Hello,

We sell low-priced flying toys and gadgets under our own brand and have them made under contract. For next season we want a folding camera quadcopter that passes for a compact camera when it is closed. It is for teenagers and adults who carry it in a jacket and fly it indoors or outside on calm, dry days. We plan on 50,000 a year. It is a cheap product, and cost decides most arguments.

Folded, it must stay within 115 mm wide, 75 mm high and 55 mm deep, lens and buttons included. Ready to fly it should weigh 100 g. It should hover for 0.09 hours, a little over five minutes, on one charge. Our USB charging lead suits a single 3.7 V lithium cell, and the owner must be able to swap the battery without tools.

The camera looks forward and sends 720p pictures to a phone over Wi-Fi at up to 40 m. Our 2.4 GHz handset has to control the aircraft at 80 m. Beginners will fly it, so it must keep itself level and hold its height.

Opening and folding are done by hand. It must stay open in flight and stay shut in a pocket, with no catch for the owner to remember. Propellers will get broken, so a spare has to go on without tools.

The factory is a toy moulder with a hand assembly line. Its toolroom will accept at most one moving slide in any mould. The line has screwdrivers and small hand presses, and nobody on it fits or adjusts parts by skill.

Please send us a design with your reasoning, and say plainly where it falls short.

Kind regards

**Design reasoning**

**Big rotors from a small box**

Rotor size comes first, because for a given thrust the ideal hover power is inversely proportional to rotor diameter. Four fixed rotors over a body at the size limit, 115 x 55 mm seen from above, could be only 27 mm across if set two by two. Rotors of 82 mm need a third of the power. I work with 22 W in hover: 0.09 h takes 2.0 Wh, and a 650 mAh cell at 3.7 V holds 2.4 Wh. At three times the power the flight would last about two minutes. So the rotors go out on arms.

The arms could swing sideways about upright pins and fold across the faces. At the width limit each would get 57 mm, and the pair would compete with the lens for the middle of the face. The hinge would also carry lift as bending, and would need a lock against swinging back. I hinge the arms along the top edges instead, so that they hang down the ends of the front and back faces. The middle stays free for the lens, and lift pushes each arm further open, against a stop.

The body is 104 mm wide, 65 high and 34 deep. Each hinge axis lies 6 mm from the mid-plane and 5.5 mm under the top, with the rotor 50.2 mm along the arm. Side by side, the rotor centres are 87.4 mm apart and each rotor sweeps 82.3 mm, which leaves 5 mm between them. The blades pass the hinge caps and the body's narrow neck with about 3 mm to spare.

**Hiding motor and propeller in an arm**

Folded, the arm's top is part of the camera's face, so the propeller has to hang underneath. An upright motor would be simplest. But at the depth limit, less the lens, half the body is about 20 mm, and the 8.5 x 20 mm motor fills that before it has a propeller. I lay the motor along the arm and turn the drive through 90 degrees.

A plain pinion on a crown gear does this. Bevel gears would need both members set along their axes. Here the 3.2 mm pinion overhangs the 0.9 mm crown face by at least 1 mm at each end, so nobody has to adjust it. The ratio is 23 to 9. The motor gives 0.63 mN m per ampere, so at 1.85 A the rotor gets 0.63 x 1.85 x 2.56 x 0.85 = 2.5 mN m, which is what I estimate for hover at 9,800 rpm. At 2.6 A I expect 11,500 rpm and 38 g of thrust from each rotor.

The pinion is brass, hobbed and bonded to the 1 mm shaft by the motor's maker. The crown gear is moulded acetal, pressed on a 1.5 mm stainless shaft in two bronze bushes. Lift pushes the shaft's collar toward the upper bush and the tooth force pushes the gear toward the lower one, so both bushes are thrust faces, with 0.25 mm of end play.

A rigid propeller cannot fold away. The rotor's axis lies 9 mm above the base when the arm is down, and a 41 mm blade would stick out below or at the side. Both blades therefore turn on steel pins in a nylon hub and are laid along the arm. The hub ends 0.3 mm from the mid-plane, so the frame's web has a window there, and the front and rear hubs lie back to back with 0.6 mm between them, or 0.2 mm when both shafts take up their end play. The motor's bed is open below, which leaves the blades about 2 mm under the motor.

A square on the shaft drives the hub, and four crush ribs hold it. A spare pushes on by hand.

**A hinge without a catch**

At full thrust the lift moment is 0.37 N x 50.2 mm = 19 mN m. A heel behind the hinge lands on the frame's top and carries it. The arm must also stay up when the rotors stop and stay down in a pocket. A sprung acetal plunger presses on one rounded corner of the hinge knuckle. Its line of force passes one side of the axis when the arm is open and the other side when it is folded, so one spring holds both ends. It gives 14 N x 3.3 mm = 46 mN m open and 18.2 N x 2.73 mm = 50 mN m folded. The arm's own weight makes about 4 mN m. With lift added and weight taken off, the heel sees about 60 mN m / 5.4 mm = 11 N.

The arm turns on moulded trunnions of 5 and 4.2 mm. The inner one is slotted, and the two motor leads cross the hinge on its axis, so folding hardly pulls on them.

**Frame, panels and moulds**

Two half shells would put the seam between the front and rear hinges. I use a middle frame 24 mm deep, with a central web, and close it with a 5 mm panel on each face. The frame carries all four hinges, both boards and the battery bay. Button holes and plunger sockets all open upward, so one slide forms them. Elsewhere, the deeper undercuts get an opening opposite: the motor's barbs stand over slots, and the door's hooks face outward, clear of its plate.

Frame, panels, arms and small covers are ABS with walls of about 1 mm. At 50,000 a year moulding is the obvious process, and each handed arm part runs at 100,000. Left and right arms are mirror images, which costs extra moulds for shell, pod, hinge cap and blade. I accept that, because the arms complete the faces and the two diagonal pairs turn opposite ways to each other.

A silver-painted ring and a stepped barrel make the camera's look. The barrel holds the real camera, a 2-megapixel module, behind a domed window whose two faces cancel optically.

**Current, boards and wires**

Hover draws about 6 A from the cell, less than the motors' 4 x 1.85 A because the controller chops their voltage, and full thrust about 11 A. The cell is rated 25C, or 16 A, and its plug 15 A. A stalled motor would take 8.6 A, so the motor plugs are rated 9 A and the controller cuts a motor that stays above 4 A for 0.2 s.

The flight board lies level under the top, where the two buttons press its switches directly. It carries the six-axis sensor for levelling and a barometer for height, with a foam ring to keep draughts off the barometer. The picture link has its own board behind the lens. A flat cable, folded so that the front panel can be lifted aside, joins it to the camera.

**Putting it together**

Each arm is built on the bench: bush and geared shaft into the pod, motor snapped into its bed, shell on top, three screws. Buttons, flight board, battery socket and Wi-Fi board go into the frame. Then each spring and plunger drops into its socket, the arm slides in over it on a ramp, and a hinge cap and one screw hold its outer trunnion; the panel later shuts in the inner one. After the motors are plugged in, four long screws clamp both panels through the frame. Propellers, battery and door come last. The owner reaches the battery by pressing the door's latch with a fingernail.

**Where it stands against the brief**

- Folded size: met, at 104 x 66.6 x 47.9 mm over buttons and window, against 115 x 75 x 55 mm.
- Mass: missed. I estimate 114 g against 100 g. Bought parts without screws are already 44 g, of which motors and battery make 39 g. Reaching the target would take 14 g out of the other 70 g, a fifth, and the walls are already only about 1 mm. Would you accept 114 g?
- Hover of 0.09 h: to be tested; by calculation it uses 2.0 of 2.4 Wh.
- Charging: missed so far. The cell's voltage suits the lead, but its plug still has to be matched to the lead's, and I need a sample of the lead to choose the plug or a short adapter.
- Battery change without tools: provided for, with a fingernail latch and a plug that is drawn by hand; the force that each needs is to be tested.
- 720p: to be tested over the link; the sensor has the pixels. The 40 m picture range and 80 m control range are to be tested. The flight board's radio must first be matched to your handset, so please send me its protocol.
- Levelling and height hold: sensors provided; to be tested in flight.
- Staying open: met, with 46 mN m from the detent against 4 from the arm's weight, and lift helping in flight.
- Staying shut in a pocket: to be tested. A pull of 50 mN m / 59 mm = 0.85 N at the arm's tip opens it. If a pocket does so, the detent must be made to hold harder.
- Propeller change without tools: provided for; the push-on force is to be tested.
- One slide per mould: met. The frame needs one, drawn upward, and the other moulds open straight.
- Assembly with screwdrivers and hand presses: provided for. Staking the silver ring with heat, soldering the battery leads, and gluing pinions, window, camera, light pipe and both foams would all need more than that. So motors are bought with pinions on, the flight board with battery leads and their socket on and the foams self-adhesive, which costs more. Ring, window, camera and light pipe press in against small ribs that are crushed, by 0.1 mm at the camera and 0.04 mm at the others. The ring's twelve ribs should hold 12 x 30 N x 0.2 = 72 N, and a shock of 1,000 g pulls on its 1.4 g with 14 N. That is for new parts at their drawn size. Moulding tolerance and creep take some of the 0.04 mm, so the least grip must be worked out before moulds are cut. The grip of all four is to be tested, and the camera's focus too, since it seats on its lens.
- Cost: not costed; parts, moulds and assembly must be priced before release.

The weak spots follow from these choices. Full thrust is 4 x 38 = 152 g, only 1.3 times the estimated weight, so wind will push it about. It also takes 2.6 A from motors rated at 2 A, and more on a full cell, so it is for short bursts. Nothing limits their length yet: firmware must, once the motors' heating has been measured, in hover too. The blades have no spring to align them: the owner must turn each hub across its arm and lay the blades along the arm before folding it. The power button is the only stop on the aircraft itself, so firmware cuts the motors when the aircraft tips past 70 degrees, and lands it when the cell falls to 3.2 V in hover. A burst of full thrust must not count, since 11 A through about 50 milliohm pulls even a 3.7 V cell down to 3.15 V. The button sits between four bare rotors that can cut a hand reaching for it. Firmware therefore also stops all four motors on a handset command, and as soon as any one is cut for overcurrent, and lands and stops them by itself when the handset's signal is lost. The model holds no firmware, so these five and the limit on bursts are still to be written, and then to be tested on a running aircraft. The bare rotors remain an open hazard until guards, which aren't drawn, are added or shown to be needless.

The model that follows has neither a lighter build nor a plug matched to your charging lead. Release waits for that plug, for your handset's protocol, for the open points above, for the tests and for your answer on weight.

design.py (build123d, millimetres) builds the pieces and their assembly, and ends with product, the parts list, where each made piece names the folder of its shop programs. Its other words: bodies: what moves as one, the first standing still; joins: how the copies of a body hold; joints: a tree, each at 0 in the pose drawn; stops: copies that meet at the end of a range; couples: gears, screws, belts and cables; followers: pushed along until they touch; springs: their two ends; cables: drawn only; order: each copy with the way it comes from, and how far; show: about six seconds of the product at work; yearly: how many are made in a year; spec: the ratings, loads, sizes and flows of such a product; drives: what moves each axis; tools: tool points with their payload; balances: it walks, flies, swims or balances. Part 1 of 2:

FILE: design.py
"""F6 folding camera quadcopter: a camera-shaped body, four swing-up arms and underslung folding rotors."""
import functools
import math

from build123d import *


# Mouldings
DRAFT = 0.5
WALL = 1.1
PANEL_WALL = 1.0
THIN = 1.0
GAP = 0.3  # between an arm and the panel that it folds into
LEAD_IN = 0.3
GATE_ROOM = 0.55  # for the stub of a gate: between a hub's boss and a blade's eye, and under the lens window

# Body. Its pieces lie with x across, y up and z out of the face; z = 0 is the body's middle plane.
WIDTH = 104
HEIGHT = 65
CORNER = 8
SEAM = 12  # where the frame ends and a panel begins
FACE = 17
EDGE = 3  # round on the edges of panels and arms
BLEND = 0.5  # on the edges where they meet each other
WEB = 0.55  # half the frame's middle web
TOP_HALF = 22.7  # half the top between the arm roots
PANEL_HALF = 35.5
SHOULDER = 51.3  # where a panel's slope meets its neck
SLOPE = 30
SHOULDER_R = 12
CORE_TOP = 45  # top of the frame's lower room
WINDOW = (12.6, 8.6, 3)  # opening in the web for the folded rotor hubs
WEB_OPENINGS = [(1.5, 18.5, 8.5, 28.5), (24.5, 33, 10.5, 34), (13, 22.5, 30.5, 42.5), (14, 25, 2.4, 6.6)]  # to save weight
BAND = (18.5, 31.5)  # shallow relief in the web behind the folded blades
TAB = (6.4, 1.3)  # width and reach of the tabs that the folded arms close on
TAB_X, TAB_BEAD = 41.8, (4.6, 0.2)  # a low bead lies across each
BUTTON_D, BUTTON_HOLE = 8.3, 8.6
BUTTON_X, BUTTON_Y = 8.7, 6
BUTTON_TOP = 66.6
BUTTON_FLANGE_D, BUTTON_RIM, BUTTON_FREE = 10.1, 0.1, 0.4  # the flange stands free of the top wall, so that no switch is held down
LAMP_AT, LAMP_D = (-13, 56), 2.6
PIPE_FLANGE_D = 4.2
VENT_AT, VENT_D = (0, 62.4), 2.6  # barometer vent, which notches the rear panel's top edge
CASE_SCREWS = [(-28, 38), (28, 38), (-29.5, 6.5), (29.5, 6.5)]
PANEL_RIBS = [(12, HEIGHT, 90), (24, 0, -90), (PANEL_HALF, 15, 0), (PANEL_HALF, 30, 0)]  # place on the rim and the way it faces
CASE_JOINT = 6  # where the front panel's bosses meet the frame's

# Tapping screws: thread, pilot hole, clearance hole, well for the head and boss
BIG, BIG_PILOT, BIG_CLEAR, BIG_WELL, BIG_BOSS = 1.7, 1.35, 1.9, 3.7, 3.8
SMALL, SMALL_PILOT, SMALL_CLEAR, SMALL_WELL, SMALL_BOSS = 1.4, 1.1, 1.6, 3.1, 3.2

# Arm hinge
HINGE_Y = 6
HINGE_Z = 59.5
SAG = 3.5
KNUCKLE_R = 4.5
KNUCKLE_END = 36.1  # the frame's wall outside the knuckle
CAM_CORNER = 1.5  # the only part of the knuckle that the plunger touches, so it presses the arm onto either stop; greased
CAM_AT = KNUCKLE_R - CAM_CORNER  # its centre lies this far outside and under the hinge axis
CAM_RAKE, CAM_FLAT, CAM_RAMP = 9, 4.3, 30  # the knuckle's raked underside, and the ramp that pushes the plunger down as the arm is fitted
TRUNNION_IN, TRUNNION_OUT, TRUNNION_LONG = 5, 4.2, 2.6
LEAD_SLOT, LEAD_PITCH = 1.2, 0.9  # through the inner trunnion, one lead over the other: narrow, since the spring loads that side
RUNNING = 0.2  # play of a moulded bearing
CAP_FOOT = 50.3  # lower edge of a hinge cap
CAP_SCREW, CAP_SPIGOT = (46.5, 53.7), 0.6
PLUNGER_X, PLUNGER_D, PLUNGER_LONG, PLUNGER_WAIST = 26.6, 7, 8.5, -1.2  # it is widest at the waist, where the spring bears
PLUNGER_BACK, PLUNGER_SLOPE = 3.9, 5  # its flat back clocks it; its face falls outward, clear of the folded knuckle
SOCKET_TOP = 53  # mouth of the plunger's socket
SPRING_D, SPRING_WIRE, SPRING_COILS, SPRING_FREE = 4.6, 0.7, 5, 10.8  # 14 N open, 18 N folded: 46 and 50 mN m on the stops against the arm's 4.3
PLUNGER_TOP, PLUNGER_HIGHEST = (HINGE_Z - (math.hypot(CAM_AT, CAM_AT) * math.sin(math.radians(45 + fold - PLUNGER_SLOPE)) + CAM_CORNER)
                                / math.cos(math.radians(PLUNGER_SLOPE)) for fold in (SAG, 0))
SPRING_FITTED = PLUNGER_TOP + PLUNGER_WAIST - CORE_TOP

# Arm. Its pieces lie with x along the hinge axis, y along the arm and z up; y = z = 0 is the hinge axis.
ARM_TOP = FACE - HINGE_Y
ARM_RIM = SEAM + 0.2 - HINGE_Y
ARM_ROOT = HINGE_Z - HEIGHT
ARM_TIP = HINGE_Z - GAP
ROTOR_X, ROTOR_Y = 43.7, 50.2
VENT = (4.6, 1.4)
VENT_ROWS, VENT_PITCH, VENT_Y = 3.3, 10.9, 34.5
POD_WALL = 0.95
PLATE_TOP, PLATE_INSET = ARM_RIM + POD_WALL, 1.2  # the pod's plate lies inside the shell's rim
GEAR_CASE_D = 13
ARM_SCREWS = [(32.3, 0), (47.5, 13.5), (38.6, 56.4)]
SCREW_SEAT, SCREW_PAD = ARM_RIM - THIN, 5.4  # the shell's bosses pass through the plate and stand on pads
SPINE_BEND, SPINE_T, GUSSET = 11, 3.1, 3.5
HEEL_X, HEEL_Y, HEEL_TOP = 37.8, -2.5, 8  # lands on the frame's top and carries the lift
AIR_WAY = (26, 42)  # gaps beside the motor, through which the rotor draws air from the vents
SADDLES = (24.5, 36)  # ribs that keep the motor down in its bed
MOTOR_RIBS, MOTOR_CRUSH = (26, 38.5), 0.12  # narrow ribs that pinch the motor against turning
CLIP, CLIP_BARB, CLIP_FOOT = (28.5, 33.5), 0.35, 2.7  # the barbs that the motor snaps under

# Rotor drive
MOTOR_D, MOTOR_L, MOTOR_SHAFT, MOTOR_E, MOTOR_NOSE = 8.5, 20, 1.0, 5, 3
MOTOR_Z = 5.7
MOTOR_FACE = ROTOR_Y - 7.4
TROUGH_END = MOTOR_FACE - MOTOR_L - 5
BELLY, BELLY_SLOT = MOTOR_Z - MOTOR_D / 2, 5.5  # the motor's bed is open below, so that nothing over the blades hangs lower than the motor
POD_FOOT = BELLY - POD_WALL
MODULE, PRESSURE, SHIFT, BACKLASH = 0.4, 20, 0.3, 0.14
PINION_TEETH, CROWN_TEETH = 9, 23
PINION_LONG, PINION_BORE, PINION_LEAD_IN = 3.2, 1.05, 0.15  # too small to ream for a press fit: bonded with retaining compound
PINION_D = MODULE * (PINION_TEETH + 2 + 2 * SHIFT)
PINION_Y = MOTOR_FACE + 0.9
CROWN_IN, CROWN_OUT = 4.3, 5.2
CROWN_RELIEF = 0.08  # off each flank at the inner end, so that the pinion bears on the flank and not on its edge
CROWN_TIP, CROWN_ROOT = MOTOR_Z - 1.6, MOTOR_Z - 2.55
CROWN_BACK = CROWN_ROOT - 0.9
CROWN_HUB_D = 3.4
SHAFT_D, SHAFT_SQUARE, COLLAR_D, COLLAR_H = 1.5, 1.1, 2.6, 0.6
BUSH_D, BUSH_L, BUSH_BORE = 3, 1.5, 1.54
BUSH_BOSS = 4.9
LOWER_BUSH, UPPER_BUSH = 0.1, 7.8  # their lower faces
END_PLAY, RISE = 0.25, 0.05  # lift raises the collar by RISE to the upper bush, tooth force puts the gear's foot on the lower: the greased teeth mesh on either
GEAR_FOOT, GEAR_TOP = LOWER_BUSH + BUSH_L + END_PLAY - RISE, UPPER_BUSH - RISE - COLLAR_H
PRESS, CRUSH, GRIP = 0.06, 0.1, 0.08  # interference of the shaft under its knurl; overlap of the ribs round a bush or the camera; interference of the other pressed mouldings

# Propeller
HUB_FOOT, HUB_TOP = -5.7, -1
HUB_D, HUB_BAR_W, HUB_BAR_H = 3.4, 4.2, 2
HUB_FLOOR, HUB_PLAY = 0.8, 0.06  # the shaft's square drives the hub, and lift seats it on its floor
HUB_GRIP, HUB_RIB_D, HUB_RIB_LONG = 0.09, 0.4, 2.2  # interference across four crush ribs, which hold the hanging propeller; a spare goes on and off by hand
PIVOT_R = 3.8
EYE_D, EYE_H = 3.8, 2
PIN_D, PIN_TAIL_D, PIN_HEAD_D, PIN_HEAD_H = 1.9, 1.4, 3, 0.6
PIN_SET_D, PIN_SET_H = 2.2, 0.4  # the tail as riveted
EYE_PLAY = 0.1
BLADE_LONG = 37.2
BLADE_Z = HUB_FOOT + HUB_BAR_H + (EYE_H + EYE_PLAY) / 2
BLADE_NECK, BLADE_WIDE, BLADE_TIP, BLADE_WIDEST = 1.2, 4.65, 4.4, 12.5  # half widths, and where the blade is widest
BLADE_DROP, BLADE_DROP_END = 0.4, 12  # past the hub the blade steps down, clear of the pod
BLADE_LAG = 0.5  # the pivot lies this far ahead of the blade's middle
# station, pitch angle, camber, thickness
BLADE_ROWS = [(0, 4, 0.1, 1.7), (4, 13, 0.4, 1.2), (8, 19, 0.8, 0.9), (12, 21.5, 0.9, 0.8), (16, 21.5, 0.9, 0.8), (20, 21, 0.9, 0.8),
              (24, 20.5, 0.9, 0.8), (28, 20, 0.9, 0.8), (32, 19.5, 0.9, 0.8), (36, 19, 0.9, 0.8), (40, 18.5, 0.9, 0.8)]
BLADE_SWING = 123.5  # each way, until the blade's neck meets the hub
STOWED = (-29, -93, -87.5)  # hub and blades of an A rotor, laid along the arm for folding

# Lens
LENS_Y = 29
RING_D, RING_FLAT_D, RING_LINE_D, RING_MOUTH_D, RING_H = 44, 38.6, 37.2, 29.6, 3
PEG_R, PEG_D, PEG_LONG = 17, 1.6, 2.6  # the trim ring's pegs press into bosses behind the panel
RING_OPENING = 6.4
COLLAR_OD, COLLAR_LONG = 25, 6.6
BARREL_D, BARREL_LONG = 19.4, 13.7
RECESS = (13.4, 10.8, 14.4, 0.8)  # width, height, diameter over the corners, depth
GLASS_D, GLASS_SEAT, BEZEL_D, APERTURE = 8, 12.3, 10.2, 6.2
GLASS_H, GLASS_R, GLASS_T, GLASS_INDEX = 1.55, 15, 1.2, 1.49  # the window is a hollow dome with no optical power
GLASS_POCKET = 2.4  # width of the pocket for the window's gate
BARREL_SCREW_R = 10.5
CAMERA_W, CAMERA_HOLDER, CAMERA_LENS_D, CAMERA_LENS = 8.5, 4, 7, 4.5  # M7 lens on a square holder
CAMERA_FRONT = GLASS_SEAT - THIN

# Boards, battery and door
FLIGHT_BOARD = (42.4, 24, 1.0)
BOARD_Z, BOARD_SLOT = 54.4, 1.2
BOARD_TOP = BOARD_Z + FLIGHT_BOARD[2]
MOTOR_SOCKET = (16.2, 8.4)
BATTERY_PADS = (0, 4.6)
BATTERY_SOCKET = (6, 39)  # on its leads, in a cradle on the web; it faces the door, with room for a finger on each side
HOLDER_W, HOLDER_T, HOLDER_BARB, HOLDER_SEAT = 2.8, 1.2, 0.4, 1.6  # the cradle's fingers, and the height of its seat, under which the leads leave
LINK_SOCKET = (2, -9.2)
BAROMETER = (9.5, -6.9)
BAROMETER_FOAM = (10, 4, 2.5)  # a ring of open-cell foam round the sensor; it also holds the board down on its ribs
ROOF, ROOF_RAMP = (7, 11, 1.4), (2.4, 1)  # the plate that closes the ring, and its lead-in: the sensor breathes through the foam
AERIAL = (-9.5, -10)
SWITCH_W, SWITCH_H, SWITCH_BODY, SWITCH_STEM, SWITCH_TRAVEL = 6, 7, 3.5, 3.5, 0.25
WIFI_BOARD = (50, 26, 0.8)
WIFI_AT = (0, 27, 5.2)
WIFI_SCREWS = [(21.5, -9.5), (-9, 9.9)]
WIFI_REST = (-20.5, WIFI_AT[1] - WIFI_BOARD[1] / 2)  # here the board's edge, under the radio module, lies between a rib of the frame and one of the front panel
REST_LONG, REST_LAP = 4, 0.9  # the ribs' length, and how far the panel's reaches over the board
WIFI_SOCKET = (19.3, 10)
CAMERA_SOCKET = (9.5, 2)
# Plugs: poles, pitch, pin, hole in the board, socket's width, depth and height, height when plugged
MOTOR_PLUG = (2, 2.5, 1.0, 1.15, 6.6, 3.6, 5.5, 8.5)  # 1 mm banana pins
LINK_PLUG = (5, 1.25, 0.32, 0.5, 8, 3.2, 4.2, 5.7)  # Molex PicoBlade
BATTERY_PLUG = (2, 3.2, 1.5, 1.65, 8, 4.2, 5.5, 9)  # 1.5 mm banana pins
PIN_SUNK = 1  # a socket's pins end this far under its rim
BATTERY = (42, 25, 8.5)
BATTERY_Y = 18.5
BAY_H, BAY_WALLS = 4.5, (24, 12)
DOOR = (47, 43, 1.0)
DOOR_Y = 26
LEDGE = 1.2
LATCH_W, LATCH_DEEP, LATCH_REACH, LATCH_BARB = 7, 7.6, 4.8, 0.55
TONGUE_X, TONGUE_W, TONGUE_LONG = 12, 6, 1.5
CATCH = -THIN - 0.15  # barb and tongues lie behind the ledge
SQUEEZE = 0.3  # of both foams
PAD, PAD_CORNER, PAD_RIBS = (22, 12, 4), 1, 5  # on three ribs of the door, at this pitch
DOOR_RIB_X, DOOR_RIB_END = 10, 2.2  # two ribs carry the pad's load to the tongues and the latch
PAD_SEAT = FACE - DOOR[2] - WEB - BATTERY[2] - PAD[2] * (1 - SQUEEZE)

# The arms in turn: side, end, and the angles at which the hub and its two blades rest
ARMS = {"front left": (-1, -1, -55, -60, 119), "front right": (1, -1, -122, -127, 25),
        "rear right": (1, 1, 180, 123, 2), "rear left": (-1, 1, -170, -169, 42)}

UP = (Align.CENTER, Align.CENTER, Align.MIN)
CUT = Mode.SUBTRACT
LEAN = math.tan(math.radians(DRAFT))


def polar(r, angle):
    return r * math.cos(math.radians(angle)), r * math.sin(math.radians(angle))


def prism(sketch, z0, z1, mode=Mode.ADD, taper=DRAFT):
    """The sketch at z0, narrowing by the draft on its way to z1."""
    pull = Plane((0, 0, z0), z_dir=(0, 0, z1 - z0))
    with BuildPart(mode=Mode.PRIVATE) as body:
        extrude(Pos(0, 0, z0) * sketch, amount=abs(z1 - z0), dir=pull.z_dir)
        if taper:
            draft(body.faces().sort_by(Axis.Z)[1:-1], pull, taper)
    add(body.part, mode=mode)


def post(d, z0, z1, mode=Mode.ADD, end=None):
    """A round post or well, d across at z0 and drafted toward z1, or a cone to the diameter given."""
    end = end or d - 2 * LEAN * abs(z1 - z0)
    with Locations((0, 0, z0)):
        Cone(d / 2, end / 2, abs(z1 - z0), rotation=(0 if z1 > z0 else 180, 0, 0), align=UP, mode=mode)


def rod(d, z0, z1, mode=Mode.ADD):
    with Locations((0, 0, min(z0, z1))):
        Cylinder(d / 2, abs(z1 - z0), align=UP, mode=mode)


def bore(d, z0, z1, lead=LEAD_IN):
    """A plain hole from its mouth at z0 to z1, with a lead-in."""
    rod(d, z0, z1, CUT)
    post(d + 2 * lead, z0, z0 + math.copysign(lead, z1 - z0), CUT, end=d)


def block(x0, x1, y0, y1, z0, z1, mode=Mode.ADD):
    with Locations(((x0 + x1) / 2, (y0 + y1) / 2, (z0 + z1) / 2)):
        Box(abs(x1 - x0), abs(y1 - y0), abs(z1 - z0), mode=mode)


def outline(*corners):
    """A closed outline through corners (x, y) or (x, y, radius)."""
    with BuildSketch(mode=Mode.PRIVATE) as sketch:
        with BuildLine():
            Polyline(*[c[:2] for c in corners], close=True)
        make_face()
        for x, y, r in (c for c in corners if len(c) > 2 and c[2]):
            fillet(sketch.vertices().sort_by_distance((x, y, 0))[0], r)
    return sketch.sketch


def patch(x0, x1, y0, y1, r=0):
    return outline((x0, y0, r), (x1, y0, r), (x1, y1, r), (x0, y1, r))


def disc(d):
    with BuildSketch(mode=Mode.PRIVATE) as sketch:
        Circle(d / 2)
    return sketch.sketch


def both_sides(*half):
    """The corners of an outline that is the same left and right."""
    return [*half, *[(-c[0], *c[1:]) for c in reversed(half)]]


def along_x(sketch, x0, x1, mode=Mode.ADD):
    """A sketch in y and z, run from x0 to x1."""
    extrude(Plane.YZ.offset(x0) * sketch, amount=x1 - x0, dir=(1, 0, 0), mode=mode)


def along_y(sketch, y0, y1, mode=Mode.ADD):
    """A sketch in x and z, run from y0 to y1."""
    extrude(Plane.XZ.offset(-y0) * sketch, amount=y1 - y0, dir=(0, 1, 0), mode=mode)


def u_shape(middle, z, r, top):
    """A round bottom of radius r about (middle, z), with drafted sides up to top."""
    flare = r + LEAN * abs(top - z)
    with BuildSketch(mode=Mode.PRIVATE) as sketch:
        with BuildLine():
            ThreePointArc((middle - r, z), (middle, z - math.copysign(r, top - z)), (middle + r, z))
            Polyline((middle + r, z), (middle + flare, top), (middle - flare, top), (middle - r, z))
        make_face()
    return sketch.sketch


def turned(*corners, mode=Mode.ADD):
    """A profile of (radius, z) turned about z."""
    add(revolve(Plane.XZ * outline(*corners), Axis.Z, mode=Mode.PRIVATE), mode=mode)


# ---------------------------------------------------------------- body

@functools.cache
def socket_core():
    """The room of a plunger's socket, standing on z = 0; a rib on the web is its fourth guide."""
    r, deep = PLUNGER_D / 2 + RUNNING / 2, SOCKET_TOP - CORE_TOP
    with BuildPart(mode=Mode.PRIVATE) as core:
        prism(u_shape(0, 0, r + LEAN * deep, HINGE_Y - WEB), deep, 0)
        prism(patch(-0.55, 0.55, PLUNGER_BACK + RUNNING / 2, HINGE_Y), 0, deep, CUT)
    return core.part


SOCKETS = [Pos(side * PLUNGER_X, CORE_TOP, end * HINGE_Y) * Rot(-90, 0, 0) * Rot(0, 0, 90 - 90 * end) for side in (1, -1) for end in (1, -1)]


CRADLE_SEAT = -WEB - HOLDER_SEAT
CRADLE_CATCH = CRADLE_SEAT - BATTERY_PLUG[6] - 0.1


def socket_cradle():
    """Four stepped posts take the battery plug's push, and two barbed fingers over the socket's rim its pull."""
    x, y, top = BATTERY_PLUG[5] / 2 + 0.05, BATTERY_PLUG[4] / 2 + 0.05, CRADLE_CATCH
    with BuildPart(mode=Mode.PRIVATE) as cradle:
        along_x(outline((y + 0.07, 0), (y, top), (y - HOLDER_BARB - 0.05, top), (y - HOLDER_BARB - 0.05, top - 0.3), (y + 0.1, top - 1.2),
                        (y + HOLDER_T, top - 1.2), (y + HOLDER_T + 0.15, 0)), -HOLDER_W, HOLDER_W)
        prism(patch(-HOLDER_W / 2, HOLDER_W / 2, 0, 2 * y), 0, top - 2, Mode.INTERSECT)
        for side in (1, -1):
            prism(patch(side * x, side * (x + WALL), y - 1.5, y - 0.2), 0, CRADLE_SEAT - 2.5)
            block(side * HOLDER_W / 2, side * (x + 0.5), y - 1.5, y - 0.2, 0, CRADLE_SEAT)
        mirror(about=Plane.XZ)
    return cradle.part


def make_frame():
    x_in, y_in = WIDTH / 2 - WALL, HEIGHT - WALL
    with BuildPart() as frame:
        # one quarter: right of the middle, in front of the web
        prism(patch(-WIDTH / 2, WIDTH / 2, 0, HEIGHT, CORNER), 0, SEAM)
        prism(outline(*both_sides((PANEL_HALF - WALL, WALL), (PANEL_HALF - WALL, CORE_TOP - WALL, CORNER - WALL),
                                  (TOP_HALF - WALL + 0.1, CORE_TOP - WALL), (TOP_HALF - WALL + 0.1, y_in))), SEAM, WEB, CUT)
        split(bisect_by=Plane.YZ)
        prism(outline((PANEL_HALF - 0.1, WALL), (x_in, WALL, CORNER - WALL), (x_in, y_in, CORNER - WALL), (TOP_HALF - 0.05, y_in),
                      (TOP_HALF - 0.05, CORE_TOP - 0.1), (PANEL_HALF - 0.1, CORE_TOP - 0.1, CORNER)), SEAM, WEB, CUT)  # arm pocket
        prism(patch(TOP_HALF - 0.05, KNUCKLE_END + 0.1, SOCKET_TOP, HEIGHT + 1), SEAM, WEB, CUT)  # room for the knuckle
        prism(patch(KNUCKLE_END - 1, WIDTH / 2 + 1, CAP_FOOT - 0.1, HEIGHT + 1), SEAM, HINGE_Y, CUT)  # seat of the hinge cap
        prism(patch(KNUCKLE_END, KNUCKLE_END + WALL, CAP_FOOT, y_in + 0.5), 0, HINGE_Y)  # outer bearing wall
        along_x(Pos(HINGE_Z, HINGE_Y) * disc(TRUNNION_OUT + RUNNING), KNUCKLE_END - 1, KNUCKLE_END + 3, CUT)
        along_x(u_shape(HINGE_Z, HINGE_Y, (TRUNNION_IN + RUNNING) / 2, SEAM + 1), TOP_HALF - 2, TOP_HALF + 1, CUT)
        with Locations(CAP_SCREW):
            post(BIG_BOSS, 0, HINGE_Y + CAP_SPIGOT)
            bore(BIG_PILOT, HINGE_Y + CAP_SPIGOT, 0)
        # the block round the plunger's socket
        reach = PLUNGER_D / 2 + RUNNING / 2 + THIN + 0.1
        guide = outline((TOP_HALF - 0.6, 0), (PLUNGER_X + reach + 0.1, 0), (PLUNGER_X + reach, HINGE_Y + reach, reach), (TOP_HALF - 0.6, HINGE_Y + reach))
        with BuildPart():
            along_y(guide, CORE_TOP - THIN - 0.1, SOCKET_TOP + 1)
            prism(patch(TOP_HALF - 2, PANEL_HALF, CORE_TOP - THIN, SOCKET_TOP), 0, SEAM, Mode.INTERSECT)
        for y in (BOARD_Z - WALL, BOARD_Z + BOARD_SLOT):  # the flight board slides between two ribs
            prism(patch(FLIGHT_BOARD[0] / 2 - 1.1, TOP_HALF - 0.6, y, y + WALL - 0.1 * (y > BOARD_Z)), 0, SEAM - 2)
        block(TAB_X - TAB[0] / 2, TAB_X + TAB[0] / 2, LEAN * SEAM, WALL, SEAM, SEAM + TAB[1])
        along_x(outline((WALL, SEAM + 0.1), (WALL + TAB_BEAD[1], SEAM + TAB[1] / 2), (WALL, SEAM + TAB[1] - 0.1)), TAB_X - TAB_BEAD[0] / 2, TAB_X + TAB_BEAD[0] / 2)
        along_y(outline((x_in + LEAD_IN, SEAM), (x_in - 0.1, SEAM - 1), (x_in - 0.1, SEAM)), CORNER + 1, CAP_FOOT, CUT)  # leads the blades into the pocket
        prism(patch(ROTOR_X - 0.4 - WINDOW[0] / 2, ROTOR_X - 0.4 + WINDOW[0] / 2, HINGE_Z - ROTOR_Y - WINDOW[1] / 2,
                    HINGE_Z - ROTOR_Y + WINDOW[1] / 2, WINDOW[2]), 0, WEB, CUT, taper=0)
        block(PANEL_HALF + 0.5, x_in - 0.5, *BAND, WEB - 0.1, WEB, CUT)
        block(-1, FLIGHT_BOARD[0] / 2 - 1.2, CORE_TOP + 1, y_in - 0.1, 0, WEB, CUT)  # the web is open round the flight board
        block(-1, TOP_HALF - WALL - 0.05, BOARD_Z, BOARD_Z + BOARD_SLOT, 0, WEB, CUT)
        for opening in WEB_OPENINGS:
            prism(patch(*opening, 2), 0, WEB, CUT, taper=0)
        mirror(about=Plane.YZ)
        mirror(about=Plane.XY)
        with Locations(*SOCKETS):
            add(socket_core(), mode=CUT)
        with Locations(*[Pos(side * BUTTON_X, HEIGHT + 1, -BUTTON_Y) * Rot(90, 0, 0) for side in (1, -1)]):
            rod(BUTTON_HOLE, 0, WALL + 1.15, CUT)
        # front: spacers for the case screws, bosses and a rest for the Wi-Fi board
        with Locations(*CASE_SCREWS):
            post(BIG_BOSS + 0.3, 0, CASE_JOINT)
            bore(BIG_CLEAR, -WEB, CASE_JOINT)
        with Locations(*[(WIFI_AT[0] + x, WIFI_AT[1] + y) for x, y in WIFI_SCREWS]):
            post(BIG_BOSS, 0, WIFI_AT[2])
            bore(BIG_PILOT, WIFI_AT[2], 0.3)
        prism(Pos(*WIFI_REST) * patch(-WALL / 2, WALL / 2, 0, REST_LONG), 0, WIFI_AT[2])
        # the roof over the barometer's foam, on a fin from the top wall
        x, y = BAROMETER[0], BOARD_TOP + BAROMETER_FOAM[2] * (1 - SQUEEZE)
        prism(patch(x - WALL / 2, x + WALL / 2, y + 1, y_in + 0.2), 0, SEAM - 2)
        prism(patch(x - ROOF[0] / 2, x + ROOF[0] / 2, y, y + ROOF[2]), 0, ROOF[1])
        along_x(outline((y, 0), (y + ROOF_RAMP[1], -ROOF_RAMP[0]), (y + ROOF[2], -ROOF_RAMP[0]), (y + ROOF[2], 0)), x - ROOF[0] / 2, x + ROOF[0] / 2)
        # rear: the four walls of the battery bay
        x, y = BATTERY[0] / 2 + 0.5, BATTERY[1] / 2 + 0.4
        for side in (1, -1):
            prism(patch(-BAY_WALLS[0] / 2, BAY_WALLS[0] / 2, BATTERY_Y + side * y, BATTERY_Y + side * (y + WALL)), 0, -BAY_H)
            prism(patch(side * x, side * (x + WALL), BATTERY_Y - BAY_WALLS[1] / 2, BATTERY_Y + BAY_WALLS[1] / 2), 0, -BAY_H)
        with Locations(BATTERY_SOCKET):
            add(socket_cradle())
            y = BATTERY_PLUG[4] / 2 + 0.12
            block(-HOLDER_W / 2, HOLDER_W / 2, -y, y, -WEB, WEB, CUT)  # takes the socket's pins, and frees the barbs' mould
    return frame.part


def shoulder(inset):
    """Heights at which a panel's slope, moved in by inset, meets its side and its neck."""
    rise, drop = math.tan(math.radians(SLOPE)), inset / math.cos(math.radians(SLOPE))
    return SHOULDER - drop - rise * (PANEL_HALF - inset - TOP_HALF), SHOULDER - drop + rise * inset


@functools.cache
def panel_body(inset=0.0):
    """A panel's outer shape, or with an inset its room."""
    side = inset * 1.1  # the sides are a little thicker than the face
    low, high = shoulder(side)
    rim = side + LEAN * SEAM
    with BuildPart(mode=Mode.PRIVATE) as body:
        prism(outline(*both_sides((PANEL_HALF - side, rim), (PANEL_HALF - side, low, SHOULDER_R - side),
                                  (TOP_HALF - side - 0.05, high), (TOP_HALF - side - 0.05, HEIGHT - rim))), SEAM, FACE - inset)
        fillet(body.faces().sort_by(Axis.Z)[-1].edges().filter_by(Axis.X), EDGE - inset)
        if not inset:
            fillet([e for e in body.faces().sort_by(Axis.Z)[-1].edges() if abs(e.center().X) > TOP_HALF / 2], BLEND)
    return body.part


@functools.cache
def panel_blank():
    """What both panels have: the shell, its locating ribs, the trunnion keepers and the stops for the flight board."""
    inside = FACE - WALL + 0.2
    with BuildPart(mode=Mode.PRIVATE) as panel:
        add(panel_body())
        add(panel_body(PANEL_WALL), mode=CUT)
        r = (TRUNNION_IN + RUNNING) / 2
        for side in (1, -1):
            x0, x1 = sorted((side * (TOP_HALF - 1.4), side * (TOP_HALF - 0.05)))
            prism(patch(x0, x1, HINGE_Z - r + 0.05, HINGE_Z + r - 0.05), SEAM, HINGE_Y + 1.9)
            prism(patch(side * (TOP_HALF - 1.45), side * (TOP_HALF - 0.5), HINGE_Z - r, HINGE_Z + r), inside, SEAM)
            along_x(Pos(HINGE_Z, HINGE_Y) * disc(2 * r), x0 - 1, x1 + 1, CUT)
            prism(patch(side * 7.5 - 0.6, side * 7.5 + 0.6, BOARD_Z - 2, BOARD_Z + 3), inside, FLIGHT_BOARD[1] / 2 + 0.1)
            # ribs that reach past the seam and centre the panel in the frame
            for x, y, facing in PANEL_RIBS:
                wall = Pos(side * x, y) * Rot(0, 0, 90 + side * (facing - 90))
                prism(wall * patch(-WALL - 2.05, -WALL - 0.1, -0.53, 0.53), SEAM + 0.1, SEAM - 1.5, taper=0)
                with BuildPart():
                    prism(wall * patch(-WALL - 2.15, 0, -0.6, 0.6), FACE, SEAM)
                    add(panel_body(PANEL_WALL / 2), mode=Mode.INTERSECT)
    return panel.part


def make_front_panel():
    with BuildPart() as panel:
        add(panel_blank())
        with Locations(*CASE_SCREWS):
            post(BIG_BOSS, FACE - 0.8, CASE_JOINT)
            post(BIG_PILOT + 0.03, CASE_JOINT, FACE - WALL - 0.2, CUT)
            post(BIG_PILOT + 2 * LEAD_IN, CASE_JOINT, CASE_JOINT + LEAD_IN, CUT, end=BIG_PILOT)
        prism(Pos(*WIFI_REST) * patch(-WALL / 2, WALL / 2, REST_LAP - REST_LONG, REST_LAP), FACE - 0.8, WIFI_AT[2] + WIFI_BOARD[2])
        with Locations(LAMP_AT):
            mouth = FACE - PANEL_WALL - THIN - LEAD_IN  # of the collar that grips the light pipe's flange
            post(PIPE_FLANGE_D + 2 * THIN + 0.1, FACE - 0.8, mouth)
            grip_seat(PIPE_FLANGE_D, mouth, FACE - PANEL_WALL, lands=8)
            rod(LAMP_D, FACE - 2, FACE, CUT)
        with Locations((0, LENS_Y)):
            rod(14, FACE - 2, FACE, CUT)  # way for the camera's flat cable
            with PolarLocations(BARREL_SCREW_R, 2):
                rod(BIG_CLEAR, FACE - 2, FACE, CUT)
            with PolarLocations(BARREL_SCREW_R + 0.2, 1, 90):
                bore(PEG_D + 0.15, FACE, FACE - 2)
            with PolarLocations(PEG_R, 3, 90):
                post(BIG_BOSS, FACE - 0.8, FACE - PEG_LONG - 0.4)
                grip_seat(PEG_D, FACE, FACE - PEG_LONG - 0.5)
        with BuildSketch(Plane.XY.offset(FACE)):  # openings behind the trim ring save weight
            with Locations((0, LENS_Y)), PolarLocations(0, 3, 90):
                SlotArc(Edge.make_circle(PEG_R, start_angle=25, end_angle=95), RING_OPENING)
        extrude(amount=-2, mode=CUT)
    return panel.part


def make_rear_panel():
    x, y, seat = DOOR[0] / 2, DOOR[1] / 2, FACE - DOOR[2]
    with BuildPart() as panel:
        add(panel_blank())
        with Locations(*CASE_SCREWS):
            post(BIG_WELL + 2 * THIN + 0.25, FACE - 0.8, WEB)
            post(BIG_WELL + 0.25, FACE, WEB + THIN, CUT)
            rod(BIG_CLEAR, 0, WEB + THIN, CUT)
        with Locations(VENT_AT):
            rod(VENT_D, FACE - EDGE - 0.5, FACE, CUT)
        # the door's ledge, with two gaps for its tongues
        prism(patch(-x - WALL, x + WALL, DOOR_Y - y - WALL, DOOR_Y + y + WALL, 2.5), seat + 0.2, seat - THIN, taper=0)
        prism(patch(-x - 0.15, x + 0.15, DOOR_Y - y - 0.15, DOOR_Y + y + 0.15, 2.15), FACE, seat, CUT, taper=0)
        prism(patch(LEDGE - x, x - LEDGE, DOOR_Y - y + LEDGE, DOOR_Y + y - LEDGE, 1), seat, seat - 2, CUT, taper=0)
        for at_x in (TONGUE_X, -TONGUE_X):
            block(at_x - TONGUE_W / 2 - 0.3, at_x + TONGUE_W / 2 + 0.3, DOOR_Y - y - 0.15, DOOR_Y, seat - 2, seat, CUT)
    return panel.part


def latch_path(inset):
    """Corners of the door's U-shaped latch spring in y and z, from its root to its free leg."""
    free = DOOR[1] / 2 - LEDGE - 0.15
    root, bend = free - LATCH_REACH, inset - LATCH_DEEP
    return [(root + inset, 0), (root + inset + 0.3, bend, 1.8 - inset), (free - inset - 0.3, bend, 1.8 - inset), (free - inset, CATCH)]


def make_battery_door():
    """z = 0 is the door's inner face. Two tongues hook under the ledge; a finger nail presses the latch back."""
    x, y = DOOR[0] / 2, DOOR[1] / 2
    outer, inner, barb = latch_path(0), latch_path(THIN), y - LEDGE + LATCH_BARB
    free = outer[-1][0]
    with BuildPart() as door:
        prism(patch(-x, x, -y, y, 2), 0, DOOR[2], taper=0)
        block(-LATCH_W / 2 - 0.5, LATCH_W / 2 + 0.5, inner[0][0], y + 1, -1, 2, CUT)
        with BuildPart():
            along_x(outline(*outer[:3], (free - 0.15, CATCH - 2.6), (barb, CATCH - 0.5), (barb, CATCH), outer[3], (free, DOOR[2]), (free - THIN, DOOR[2]),
                            *reversed(inner)), -LATCH_W / 2 - 1, LATCH_W / 2 + 1)
            prism(patch(-LATCH_W / 2, LATCH_W / 2, 0, y + 2), DOOR[2], -LATCH_DEEP - 1, Mode.INTERSECT)
        for at_x in (TONGUE_X, -TONGUE_X):
            along_x(outline((-y, 0), (-y, CATCH), (-y - TONGUE_LONG, CATCH), (-y - TONGUE_LONG, CATCH - WALL, 0.5), (WALL - y, CATCH - WALL, 0.5), (WALL - y, 0)),
                    at_x - TONGUE_W / 2, at_x + TONGUE_W / 2)
        pad, root = BATTERY_Y - DOOR_Y, outer[0][0]
        for at_y in (pad + k * PAD_RIBS for k in (-1, 0, 1)):
            prism(patch(-DOOR_RIB_X, DOOR_RIB_X, at_y - THIN / 2, at_y + THIN / 2), 0, -PAD_SEAT)
        block(-DOOR_RIB_X, DOOR_RIB_X, root, root + THIN, 0, -DOOR_RIB_END)
        for at_x in (DOOR_RIB_X, -DOOR_RIB_X):
            with BuildPart():
                along_x(outline((0.5 - y, 0), (0.5 - y, 0.5 - DOOR_RIB_END), (pad - PAD[1] / 2, -PAD_SEAT), (pad + PAD[1] / 2, -PAD_SEAT),
                                (root, -DOOR_RIB_END), (root + THIN, -DOOR_RIB_END), (root + THIN, 0)), at_x - THIN, at_x + THIN)
                prism(patch(at_x - THIN / 2, at_x + THIN / 2, -y, y), 0, -PAD_SEAT - 1, Mode.INTERSECT)
    return door.part


def make_battery_pad():
    with BuildPart() as pad:
        prism(patch(-PAD[0] / 2, PAD[0] / 2, -PAD[1] / 2, PAD[1] / 2, PAD_CORNER), 0, PAD[2], taper=0)
    return pad.part


@functools.cache
def cap_body(inset=0.0):
    """A hinge cap's outer shape: the frame's corner, rounded about the hinge so that the arm swings over it."""
    x, y, r = WIDTH / 2 - LEAN * HINGE_Y - inset, HEIGHT - LEAN * HINGE_Y - inset, HEIGHT - HINGE_Z - 0.1 - inset
    with BuildPart(mode=Mode.PRIVATE) as body:
        prism(outline((KNUCKLE_END + inset + 0.05, CAP_FOOT + inset), (x, CAP_FOOT + inset), (x, y, CORNER - inset), (KNUCKLE_END + inset + 0.05, y)), HINGE_Y, SEAM - inset)
        along_x(outline((CAP_FOOT - 1, 0), (y + 0.2, 0), (y + 0.03, SEAM - inset - 0.05, r), (CAP_FOOT - 1, SEAM - inset - 0.05)), 0, WIDTH, Mode.INTERSECT)
    return body.part


def make_hinge_cap_a():
    floor = HINGE_Y + CAP_SPIGOT
    with BuildPart() as cap:
        add(cap_body())
        add(cap_body(THIN + 0.05), mode=CUT)
        with Locations(CAP_SCREW):
            post(BIG_WELL + 2 * THIN, SEAM - THIN, HINGE_Y)
            post(BIG_WELL, SEAM, floor + THIN, CUT)
            rod(BIG_BOSS + 0.05, HINGE_Y, floor, CUT)
            rod(BIG_CLEAR, HINGE_Y, floor + THIN, CUT)
        along_x(Pos(HINGE_Z, HINGE_Y) * disc(TRUNNION_OUT + RUNNING), KNUCKLE_END - 1, KNUCKLE_END + 3, CUT)
    return cap.part


def make_hinge_cap_b():
    return mirror(make_hinge_cap_a(), Plane.YZ)


def plunger_section(inset):
    """Round toward +y, with a flat back."""
    r, back = PLUNGER_D / 2 + LEAN * (PLUNGER_LONG + PLUNGER_WAIST) - inset, PLUNGER_BACK + LEAN * (PLUNGER_LONG + PLUNGER_WAIST) - inset
    with BuildSketch(mode=Mode.PRIVATE) as section:
        with BuildLine():
            ThreePointArc((r, 0), (0, r), (-r, 0))
            FilletPolyline((-r, 0), (-r, -back), (r, -back), (r, 0), radius=1.6 - inset)
        make_face()
    return section.sketch


def make_detent_plunger():
    """z = 0 is the middle of the face that the knuckle rides on. The skirt tapers as its socket does, so the play is even."""
    with BuildPart() as plunger:
        prism(plunger_section(0), PLUNGER_WAIST, 1, taper=0)
        split(bisect_by=Plane.XY.rotated((-PLUNGER_SLOPE, 0, 0)), keep=Keep.BOTTOM)
        fillet(plunger.faces().sort_by(Axis.Z)[-1].edges(), 0.3)
        prism(plunger_section(0), PLUNGER_WAIST, -PLUNGER_LONG)
        chamfer(plunger.faces().sort_by(Axis.Z)[0].edges(), 0.2)
        prism(plunger_section(THIN), -PLUNGER_LONG, PLUNGER_WAIST, CUT)
    return plunger.part


def make_detent_spring():
    with BuildPart() as spring:
        rod(SPRING_D, 0, SPRING_FITTED)
        rod(SPRING_D - 2 * SPRING_WIRE, 0, SPRING_FITTED, CUT)
    return spring.part


BUTTON_FOOT = BOARD_TOP + SWITCH_H
BUTTON_FLANGE = HEIGHT - WALL - BUTTON_FREE - BUTTON_FOOT


def make_button():
    """z = 0 is the pip that rests on the switch."""
    r, top = BUTTON_D / 2, BUTTON_TOP - BUTTON_FOOT
    with BuildPart() as button:
        turned((0, top), (r - 0.04, top, 0.7), (r, BUTTON_FLANGE), (BUTTON_FLANGE_D / 2, BUTTON_FLANGE), (BUTTON_FLANGE_D / 2, BUTTON_RIM), (r - 1.05, BUTTON_RIM),
               (r - 1.1, top - WALL), (1.05, top - WALL), (1, 0), (0, 0))
    return button.part


def make_light_pipe():
    """z = 0 is the inner face of the front panel."""
    r = LAMP_D / 2 - 0.03
    with BuildPart() as pipe:
        turned((0, 0.9), (r - 0.02, 0.9, 0.9 - 0.05), (r, 0), (PIPE_FLANGE_D / 2, 0), (PIPE_FLANGE_D / 2, -THIN), (1.1, -THIN), (1.05, -3.6), (0, -3.6))
    return pipe.part


# ---------------------------------------------------------------- lens

def make_trim_ring():
    """z = 0 is the panel's face."""
    r_in = COLLAR_OD / 2 + 0.15
    with BuildPart() as ring:
        turned((RING_D / 2, 0), (RING_D / 2, 0.6), (RING_FLAT_D / 2, RING_H, 1), (RING_LINE_D / 2 + 0.1, RING_H), (RING_LINE_D / 2 - 0.1, RING_H - 0.15),
               (RING_MOUTH_D / 2, RING_H - 0.15, 0.6), (r_in, 0.6), (r_in, 0), (r_in + 1.1, 0), (RING_MOUTH_D / 2 + 0.5, RING_H - 1.25),
               (RING_FLAT_D / 2 - 0.5, RING_H - 1.25), (RING_D / 2 - 1.1, 0))
        with PolarLocations(PEG_R, 3, 90):
            rod(PEG_D + 0.6, 0, RING_H - 1)
            rod(PEG_D, 0, -PEG_LONG)
    return ring.part


def make_lens_barrel():
    """z = 0 is the panel's face."""
    big, small, ceiling, floor = COLLAR_OD / 2, BARREL_D / 2, BARREL_LONG - RECESS[3] - THIN, BARREL_LONG - RECESS[3]
    with BuildPart() as barrel:
        turned((big, 0), (big - 0.1, COLLAR_LONG, 0.4), (small, COLLAR_LONG), (small - 0.1, BARREL_LONG, 0.5), (0, BARREL_LONG), (0, ceiling),
               (small - 1.1, ceiling), (small - THIN, COLLAR_LONG - THIN), (big - 1.1, COLLAR_LONG - THIN), (big - THIN, 0))
        with BuildSketch(Plane.XY.offset(floor)):
            Rectangle(*RECESS[:2])
            Circle(RECESS[2] / 2, mode=Mode.INTERSECT)
        extrude(amount=RECESS[3], mode=CUT)
        post(BEZEL_D, floor, floor + 0.5, end=BEZEL_D - 0.5)
        half = CAMERA_W / 2 + 0.05  # the camera's square seat
        prism(patch(-half - WALL, half + WALL, -half - WALL, half + WALL, 1), ceiling, 4.5)
        prism(patch(-half - 0.06, half + 0.06, -half - 0.06, half + 0.06), 4.5, CAMERA_FRONT, CUT)
        with PolarLocations(CAMERA_W / 2 - CRUSH + 0.3, 4):  # ribs that pinch the camera's holder
            rod(0.6, 5.5, CAMERA_FRONT + 0.1)
            post(0.6, 5.5, 5, end=0.3)
        rod(APERTURE, CAMERA_FRONT, BARREL_LONG, CUT)
        grip_seat(GLASS_D, floor + 0.5, GLASS_SEAT, lands=8)
        prism(patch(-GLASS_POCKET / 2, GLASS_POCKET / 2, -GLASS_D, 0) & disc(GLASS_D - GRIP), GLASS_SEAT, GLASS_SEAT - GATE_ROOM, CUT, taper=0)
        with PolarLocations(BARREL_SCREW_R, 2):
            post(BIG_BOSS - 0.4, COLLAR_LONG - 0.5, 0)
            bore(BIG_PILOT, 0, COLLAR_LONG - THIN)
        with PolarLocations(BARREL_SCREW_R + 0.2, 1, 90):  # the peg that clocks it
            post(2.4, COLLAR_LONG - 0.5, 0)
            rod(PEG_D, 0, -THIN)
    return barrel.part


def make_lens_window():
    """The inner face is curved so much more than the outer that the two cancel, and the camera keeps its focus."""
    r, hollow, inner_r = GLASS_D / 2, GLASS_H - GLASS_T, GLASS_R - GLASS_T * (1 - 1 / GLASS_INDEX)
    rim, seat = GLASS_H - GLASS_R + math.sqrt(GLASS_R ** 2 - r ** 2), math.sqrt(hollow * (2 * inner_r - hollow))
    with BuildPart() as window:
        with BuildSketch(Plane.XZ):
            with BuildLine():
                Line((0, GLASS_H), (0, hollow))
                TangentArc((0, hollow), (seat, 0), tangent=(1, 0))
                Polyline((seat, 0), (r, 0), (r, rim))
                TangentArc((0, GLASS_H), (r, rim), tangent=(1, 0))
            make_face()
        revolve(axis=Axis.Z)
    return window.part


def make_camera_body():
    """z = 0 is the front of the lens."""
    with BuildPart() as camera:
        rod(CAMERA_LENS_D, 0, -CAMERA_LENS)
        block(-CAMERA_W / 2, CAMERA_W / 2, -CAMERA_W / 2, CAMERA_W / 2, -CAMERA_LENS, -CAMERA_LENS - CAMERA_HOLDER)
        rod(5.6, 0, -0.8, CUT)
    return camera.part


def make_camera_glass():
    with BuildPart() as glass:
        turned((0, -0.8), (2.8, -0.8), (2.8, -0.3), (1.4, -0.1), (1, -0.5), (0, -0.5))
    return glass.part


# ---------------------------------------------------------------- arm

def arm_outline(inset):
    low, high = shoulder(-GAP - inset)
    x, r = WIDTH / 2 - inset, CORNER - inset
    return outline((TOP_HALF + GAP + inset, ARM_ROOT + inset), (x, ARM_ROOT + inset, r), (x, ARM_TIP - inset, r), (PANEL_HALF + GAP + inset, ARM_TIP - inset),
                   (PANEL_HALF + GAP + inset, HINGE_Z - low, SHOULDER_R + GAP + inset), (TOP_HALF + GAP + inset, HINGE_Z - high))


@functools.cache
def arm_body(inset=0.0):
    """An arm shell's outer shape, or with an inset its room. Its outer edges are rounded like the panels'."""
    with BuildPart(mode=Mode.PRIVATE) as body:
        prism(arm_outline(inset * 1.1), ARM_RIM, ARM_TOP - inset)  # the sides are a little thicker than the top
        top = body.faces().sort_by(Axis.Z)[-1].edges()
        fillet([e for e in top if e.center().X > ROTOR_X or not ARM_ROOT + 2 < e.center().Y < ARM_TIP - 2], EDGE - inset)
        if not inset:
            top = body.faces().sort_by(Axis.Z)[-1].edges()
            fillet([e for e in top if e.center().X < ROTOR_X and ARM_ROOT + 4 < e.center().Y < ARM_TIP - 4], BLEND)
    return body.part


def tip_corner(r):
    """The corner of the arm's tip, round its last screw."""
    x, y = ARM_SCREWS[-1]
    return outline((x - 4, y - r), (x + r, y - r, r), (x + r, y + 4), (x - 4, y + 4))


def grip_seat(d, z0, z1, lands=4):
    """A tight bore from its mouth at z0 for a moulding d across. Corners relieve it, so that the part crushes only the narrow lands between them."""
    r = (d - GRIP) / 2
    corner = (r - 0.02) / math.cos(math.pi / lands)
    with BuildPart(mode=Mode.PRIVATE) as core:
        rod(2 * r, z0, z1)
        prism(outline(*[polar(corner, 360 * k / lands) for k in range(lands)]), z0, z1, taper=0)
        post(d + 0.4, z0, z0 + math.copysign(LEAD_IN, z1 - z0), end=2 * r)
    add(core.part, mode=CUT)


def crush_seat(d, z0, z1):
    """A bore from its mouth at z0 for a part d across, with four narrow ribs that the part crushes. Under a bush they yield at 30 N each, so the boss round them is hardly stretched."""
    with BuildPart(mode=Mode.PRIVATE) as core:
        rod(d + 0.04, z0, z1)
        with PolarLocations(d / 2 - CRUSH + 0.3, 4, 45):
            rod(0.6, z0, z1, CUT)
        post(d + 0.4, z0, z0 + math.copysign(LEAD_IN, z1 - z0), end=d - 0.3)
    add(core.part, mode=CUT)


@functools.cache
def make_arm_shell_a():
    ceiling = ARM_TOP - THIN
    with BuildPart() as shell:
        add(arm_body())
        add(arm_body(THIN), mode=CUT)
        with BuildPart():  # the saddles
            for y in SADDLES:
                block(PANEL_HALF, WIDTH / 2, y - THIN / 2, y + THIN / 2, PLATE_TOP + 0.2, ARM_TOP)
            add(arm_body(THIN / 2), mode=Mode.INTERSECT)
            along_y(Pos(ROTOR_X, MOTOR_Z) * disc(MOTOR_D), 0, ARM_TIP, CUT)
            block(ROTOR_X - 1.6, ROTOR_X + 1.6, 0, ARM_TIP, PLATE_TOP, ARM_TOP, CUT)
        with BuildPart():
            prism(tip_corner(SMALL_BOSS / 2 + 0.03), ceiling + 0.1, ARM_RIM)
            add(arm_body(THIN / 2), mode=Mode.INTERSECT)
        with Locations(*ARM_SCREWS[:2]):
            post(SMALL_BOSS + 0.06, ceiling + 0.1, ARM_RIM)
        with Locations(*ARM_SCREWS):
            post(SMALL_PILOT + 0.03, ARM_RIM, ceiling, CUT)
            post(SMALL_PILOT + 0.4, ARM_RIM, ARM_RIM + 0.2, CUT, end=SMALL_PILOT)
        with Locations((ROTOR_X, ROTOR_Y)):
            rod(BUSH_BOSS + 0.6, ceiling + 0.1, UPPER_BUSH + 0.1)
            crush_seat(BUSH_D, UPPER_BUSH + 0.1, UPPER_BUSH + BUSH_L)
            rod(SHAFT_D + 0.5, UPPER_BUSH, ceiling, CUT)
        with BuildSketch(Plane.XY.offset(ceiling - 0.1)):
            with Locations((ROTOR_X + 0.1, VENT_Y)), GridLocations(VENT_ROWS, VENT_PITCH, 2, 2):
                SlotOverall(*VENT, rotation=90)
        extrude(amount=THIN + 0.2, mode=CUT)
        block(KNUCKLE_X[1] - THIN - 0.15, HEEL_X + 0.15, ARM_ROOT - 1, ARM_ROOT + 2, ARM_RIM, HEEL_TOP + 0.1, CUT)
        block(TAB_X - TAB[0] / 2 - 0.2, TAB_X + TAB[0] / 2 + 0.2, ARM_TIP - 1.12, ARM_TIP + 1, ARM_RIM - 1, SEAM + TAB[1] - HINGE_Y, CUT)
    return shell.part


def make_arm_shell_b():
    return mirror(make_arm_shell_a(), Plane.YZ)


KNUCKLE_X = (TOP_HALF + 0.5, KNUCKLE_END - 0.4)

def knuckle_section(inset):
    """The hinge knuckle in y and z: the cam's corner, a raked underside, and a ramp up to the side toward the body."""
    with BuildSketch(mode=Mode.PRIVATE) as section:
        with BuildLine():
            cam = CenterArc((CAM_AT, -CAM_AT), CAM_CORNER, -90 - CAM_RAKE, 90 + CAM_RAKE - DRAFT)
            outer = PolarLine(cam @ 1, ARM_TOP + KNUCKLE_R, 90 - DRAFT)
            under = PolarLine(cam @ 0, CAM_FLAT, 180 - CAM_RAKE)
            ramp = PolarLine(under @ 1, ((under @ 1).X + KNUCKLE_R) / math.cos(math.radians(CAM_RAMP)), 180 - CAM_RAMP)
            inner = PolarLine(ramp @ 1, ARM_TOP + KNUCKLE_R, 90 + DRAFT)
            Line(inner @ 1, outer @ 1)
        make_face()
        fillet(section.vertices().sort_by_distance(ramp @ 1)[0], CAM_CORNER)
        if inset:
            offset(amount=-inset)
        add(patch(-ARM_TOP, ARM_TOP, -ARM_TOP, PLATE_TOP + 0.1 if inset else ARM_RIM), mode=Mode.INTERSECT)
    return section.sketch


@functools.cache
def knuckle_body(inset=0.0):
    with BuildPart(mode=Mode.PRIVATE) as body:
        along_x(knuckle_section(inset), 0, WIDTH)
        prism(patch(KNUCKLE_X[0] + inset, KNUCKLE_X[1] - inset, -10, 10), PLATE_TOP + 0.2, -10, Mode.INTERSECT)
    return body.part


def clip_slot(side):
    return patch(ROTOR_X + side * (BELLY_SLOT / 2 - 0.2), ROTOR_X + side * (MOTOR_D / 2 + 0.07), CLIP[0] - 0.07, CLIP[1] + 0.07)
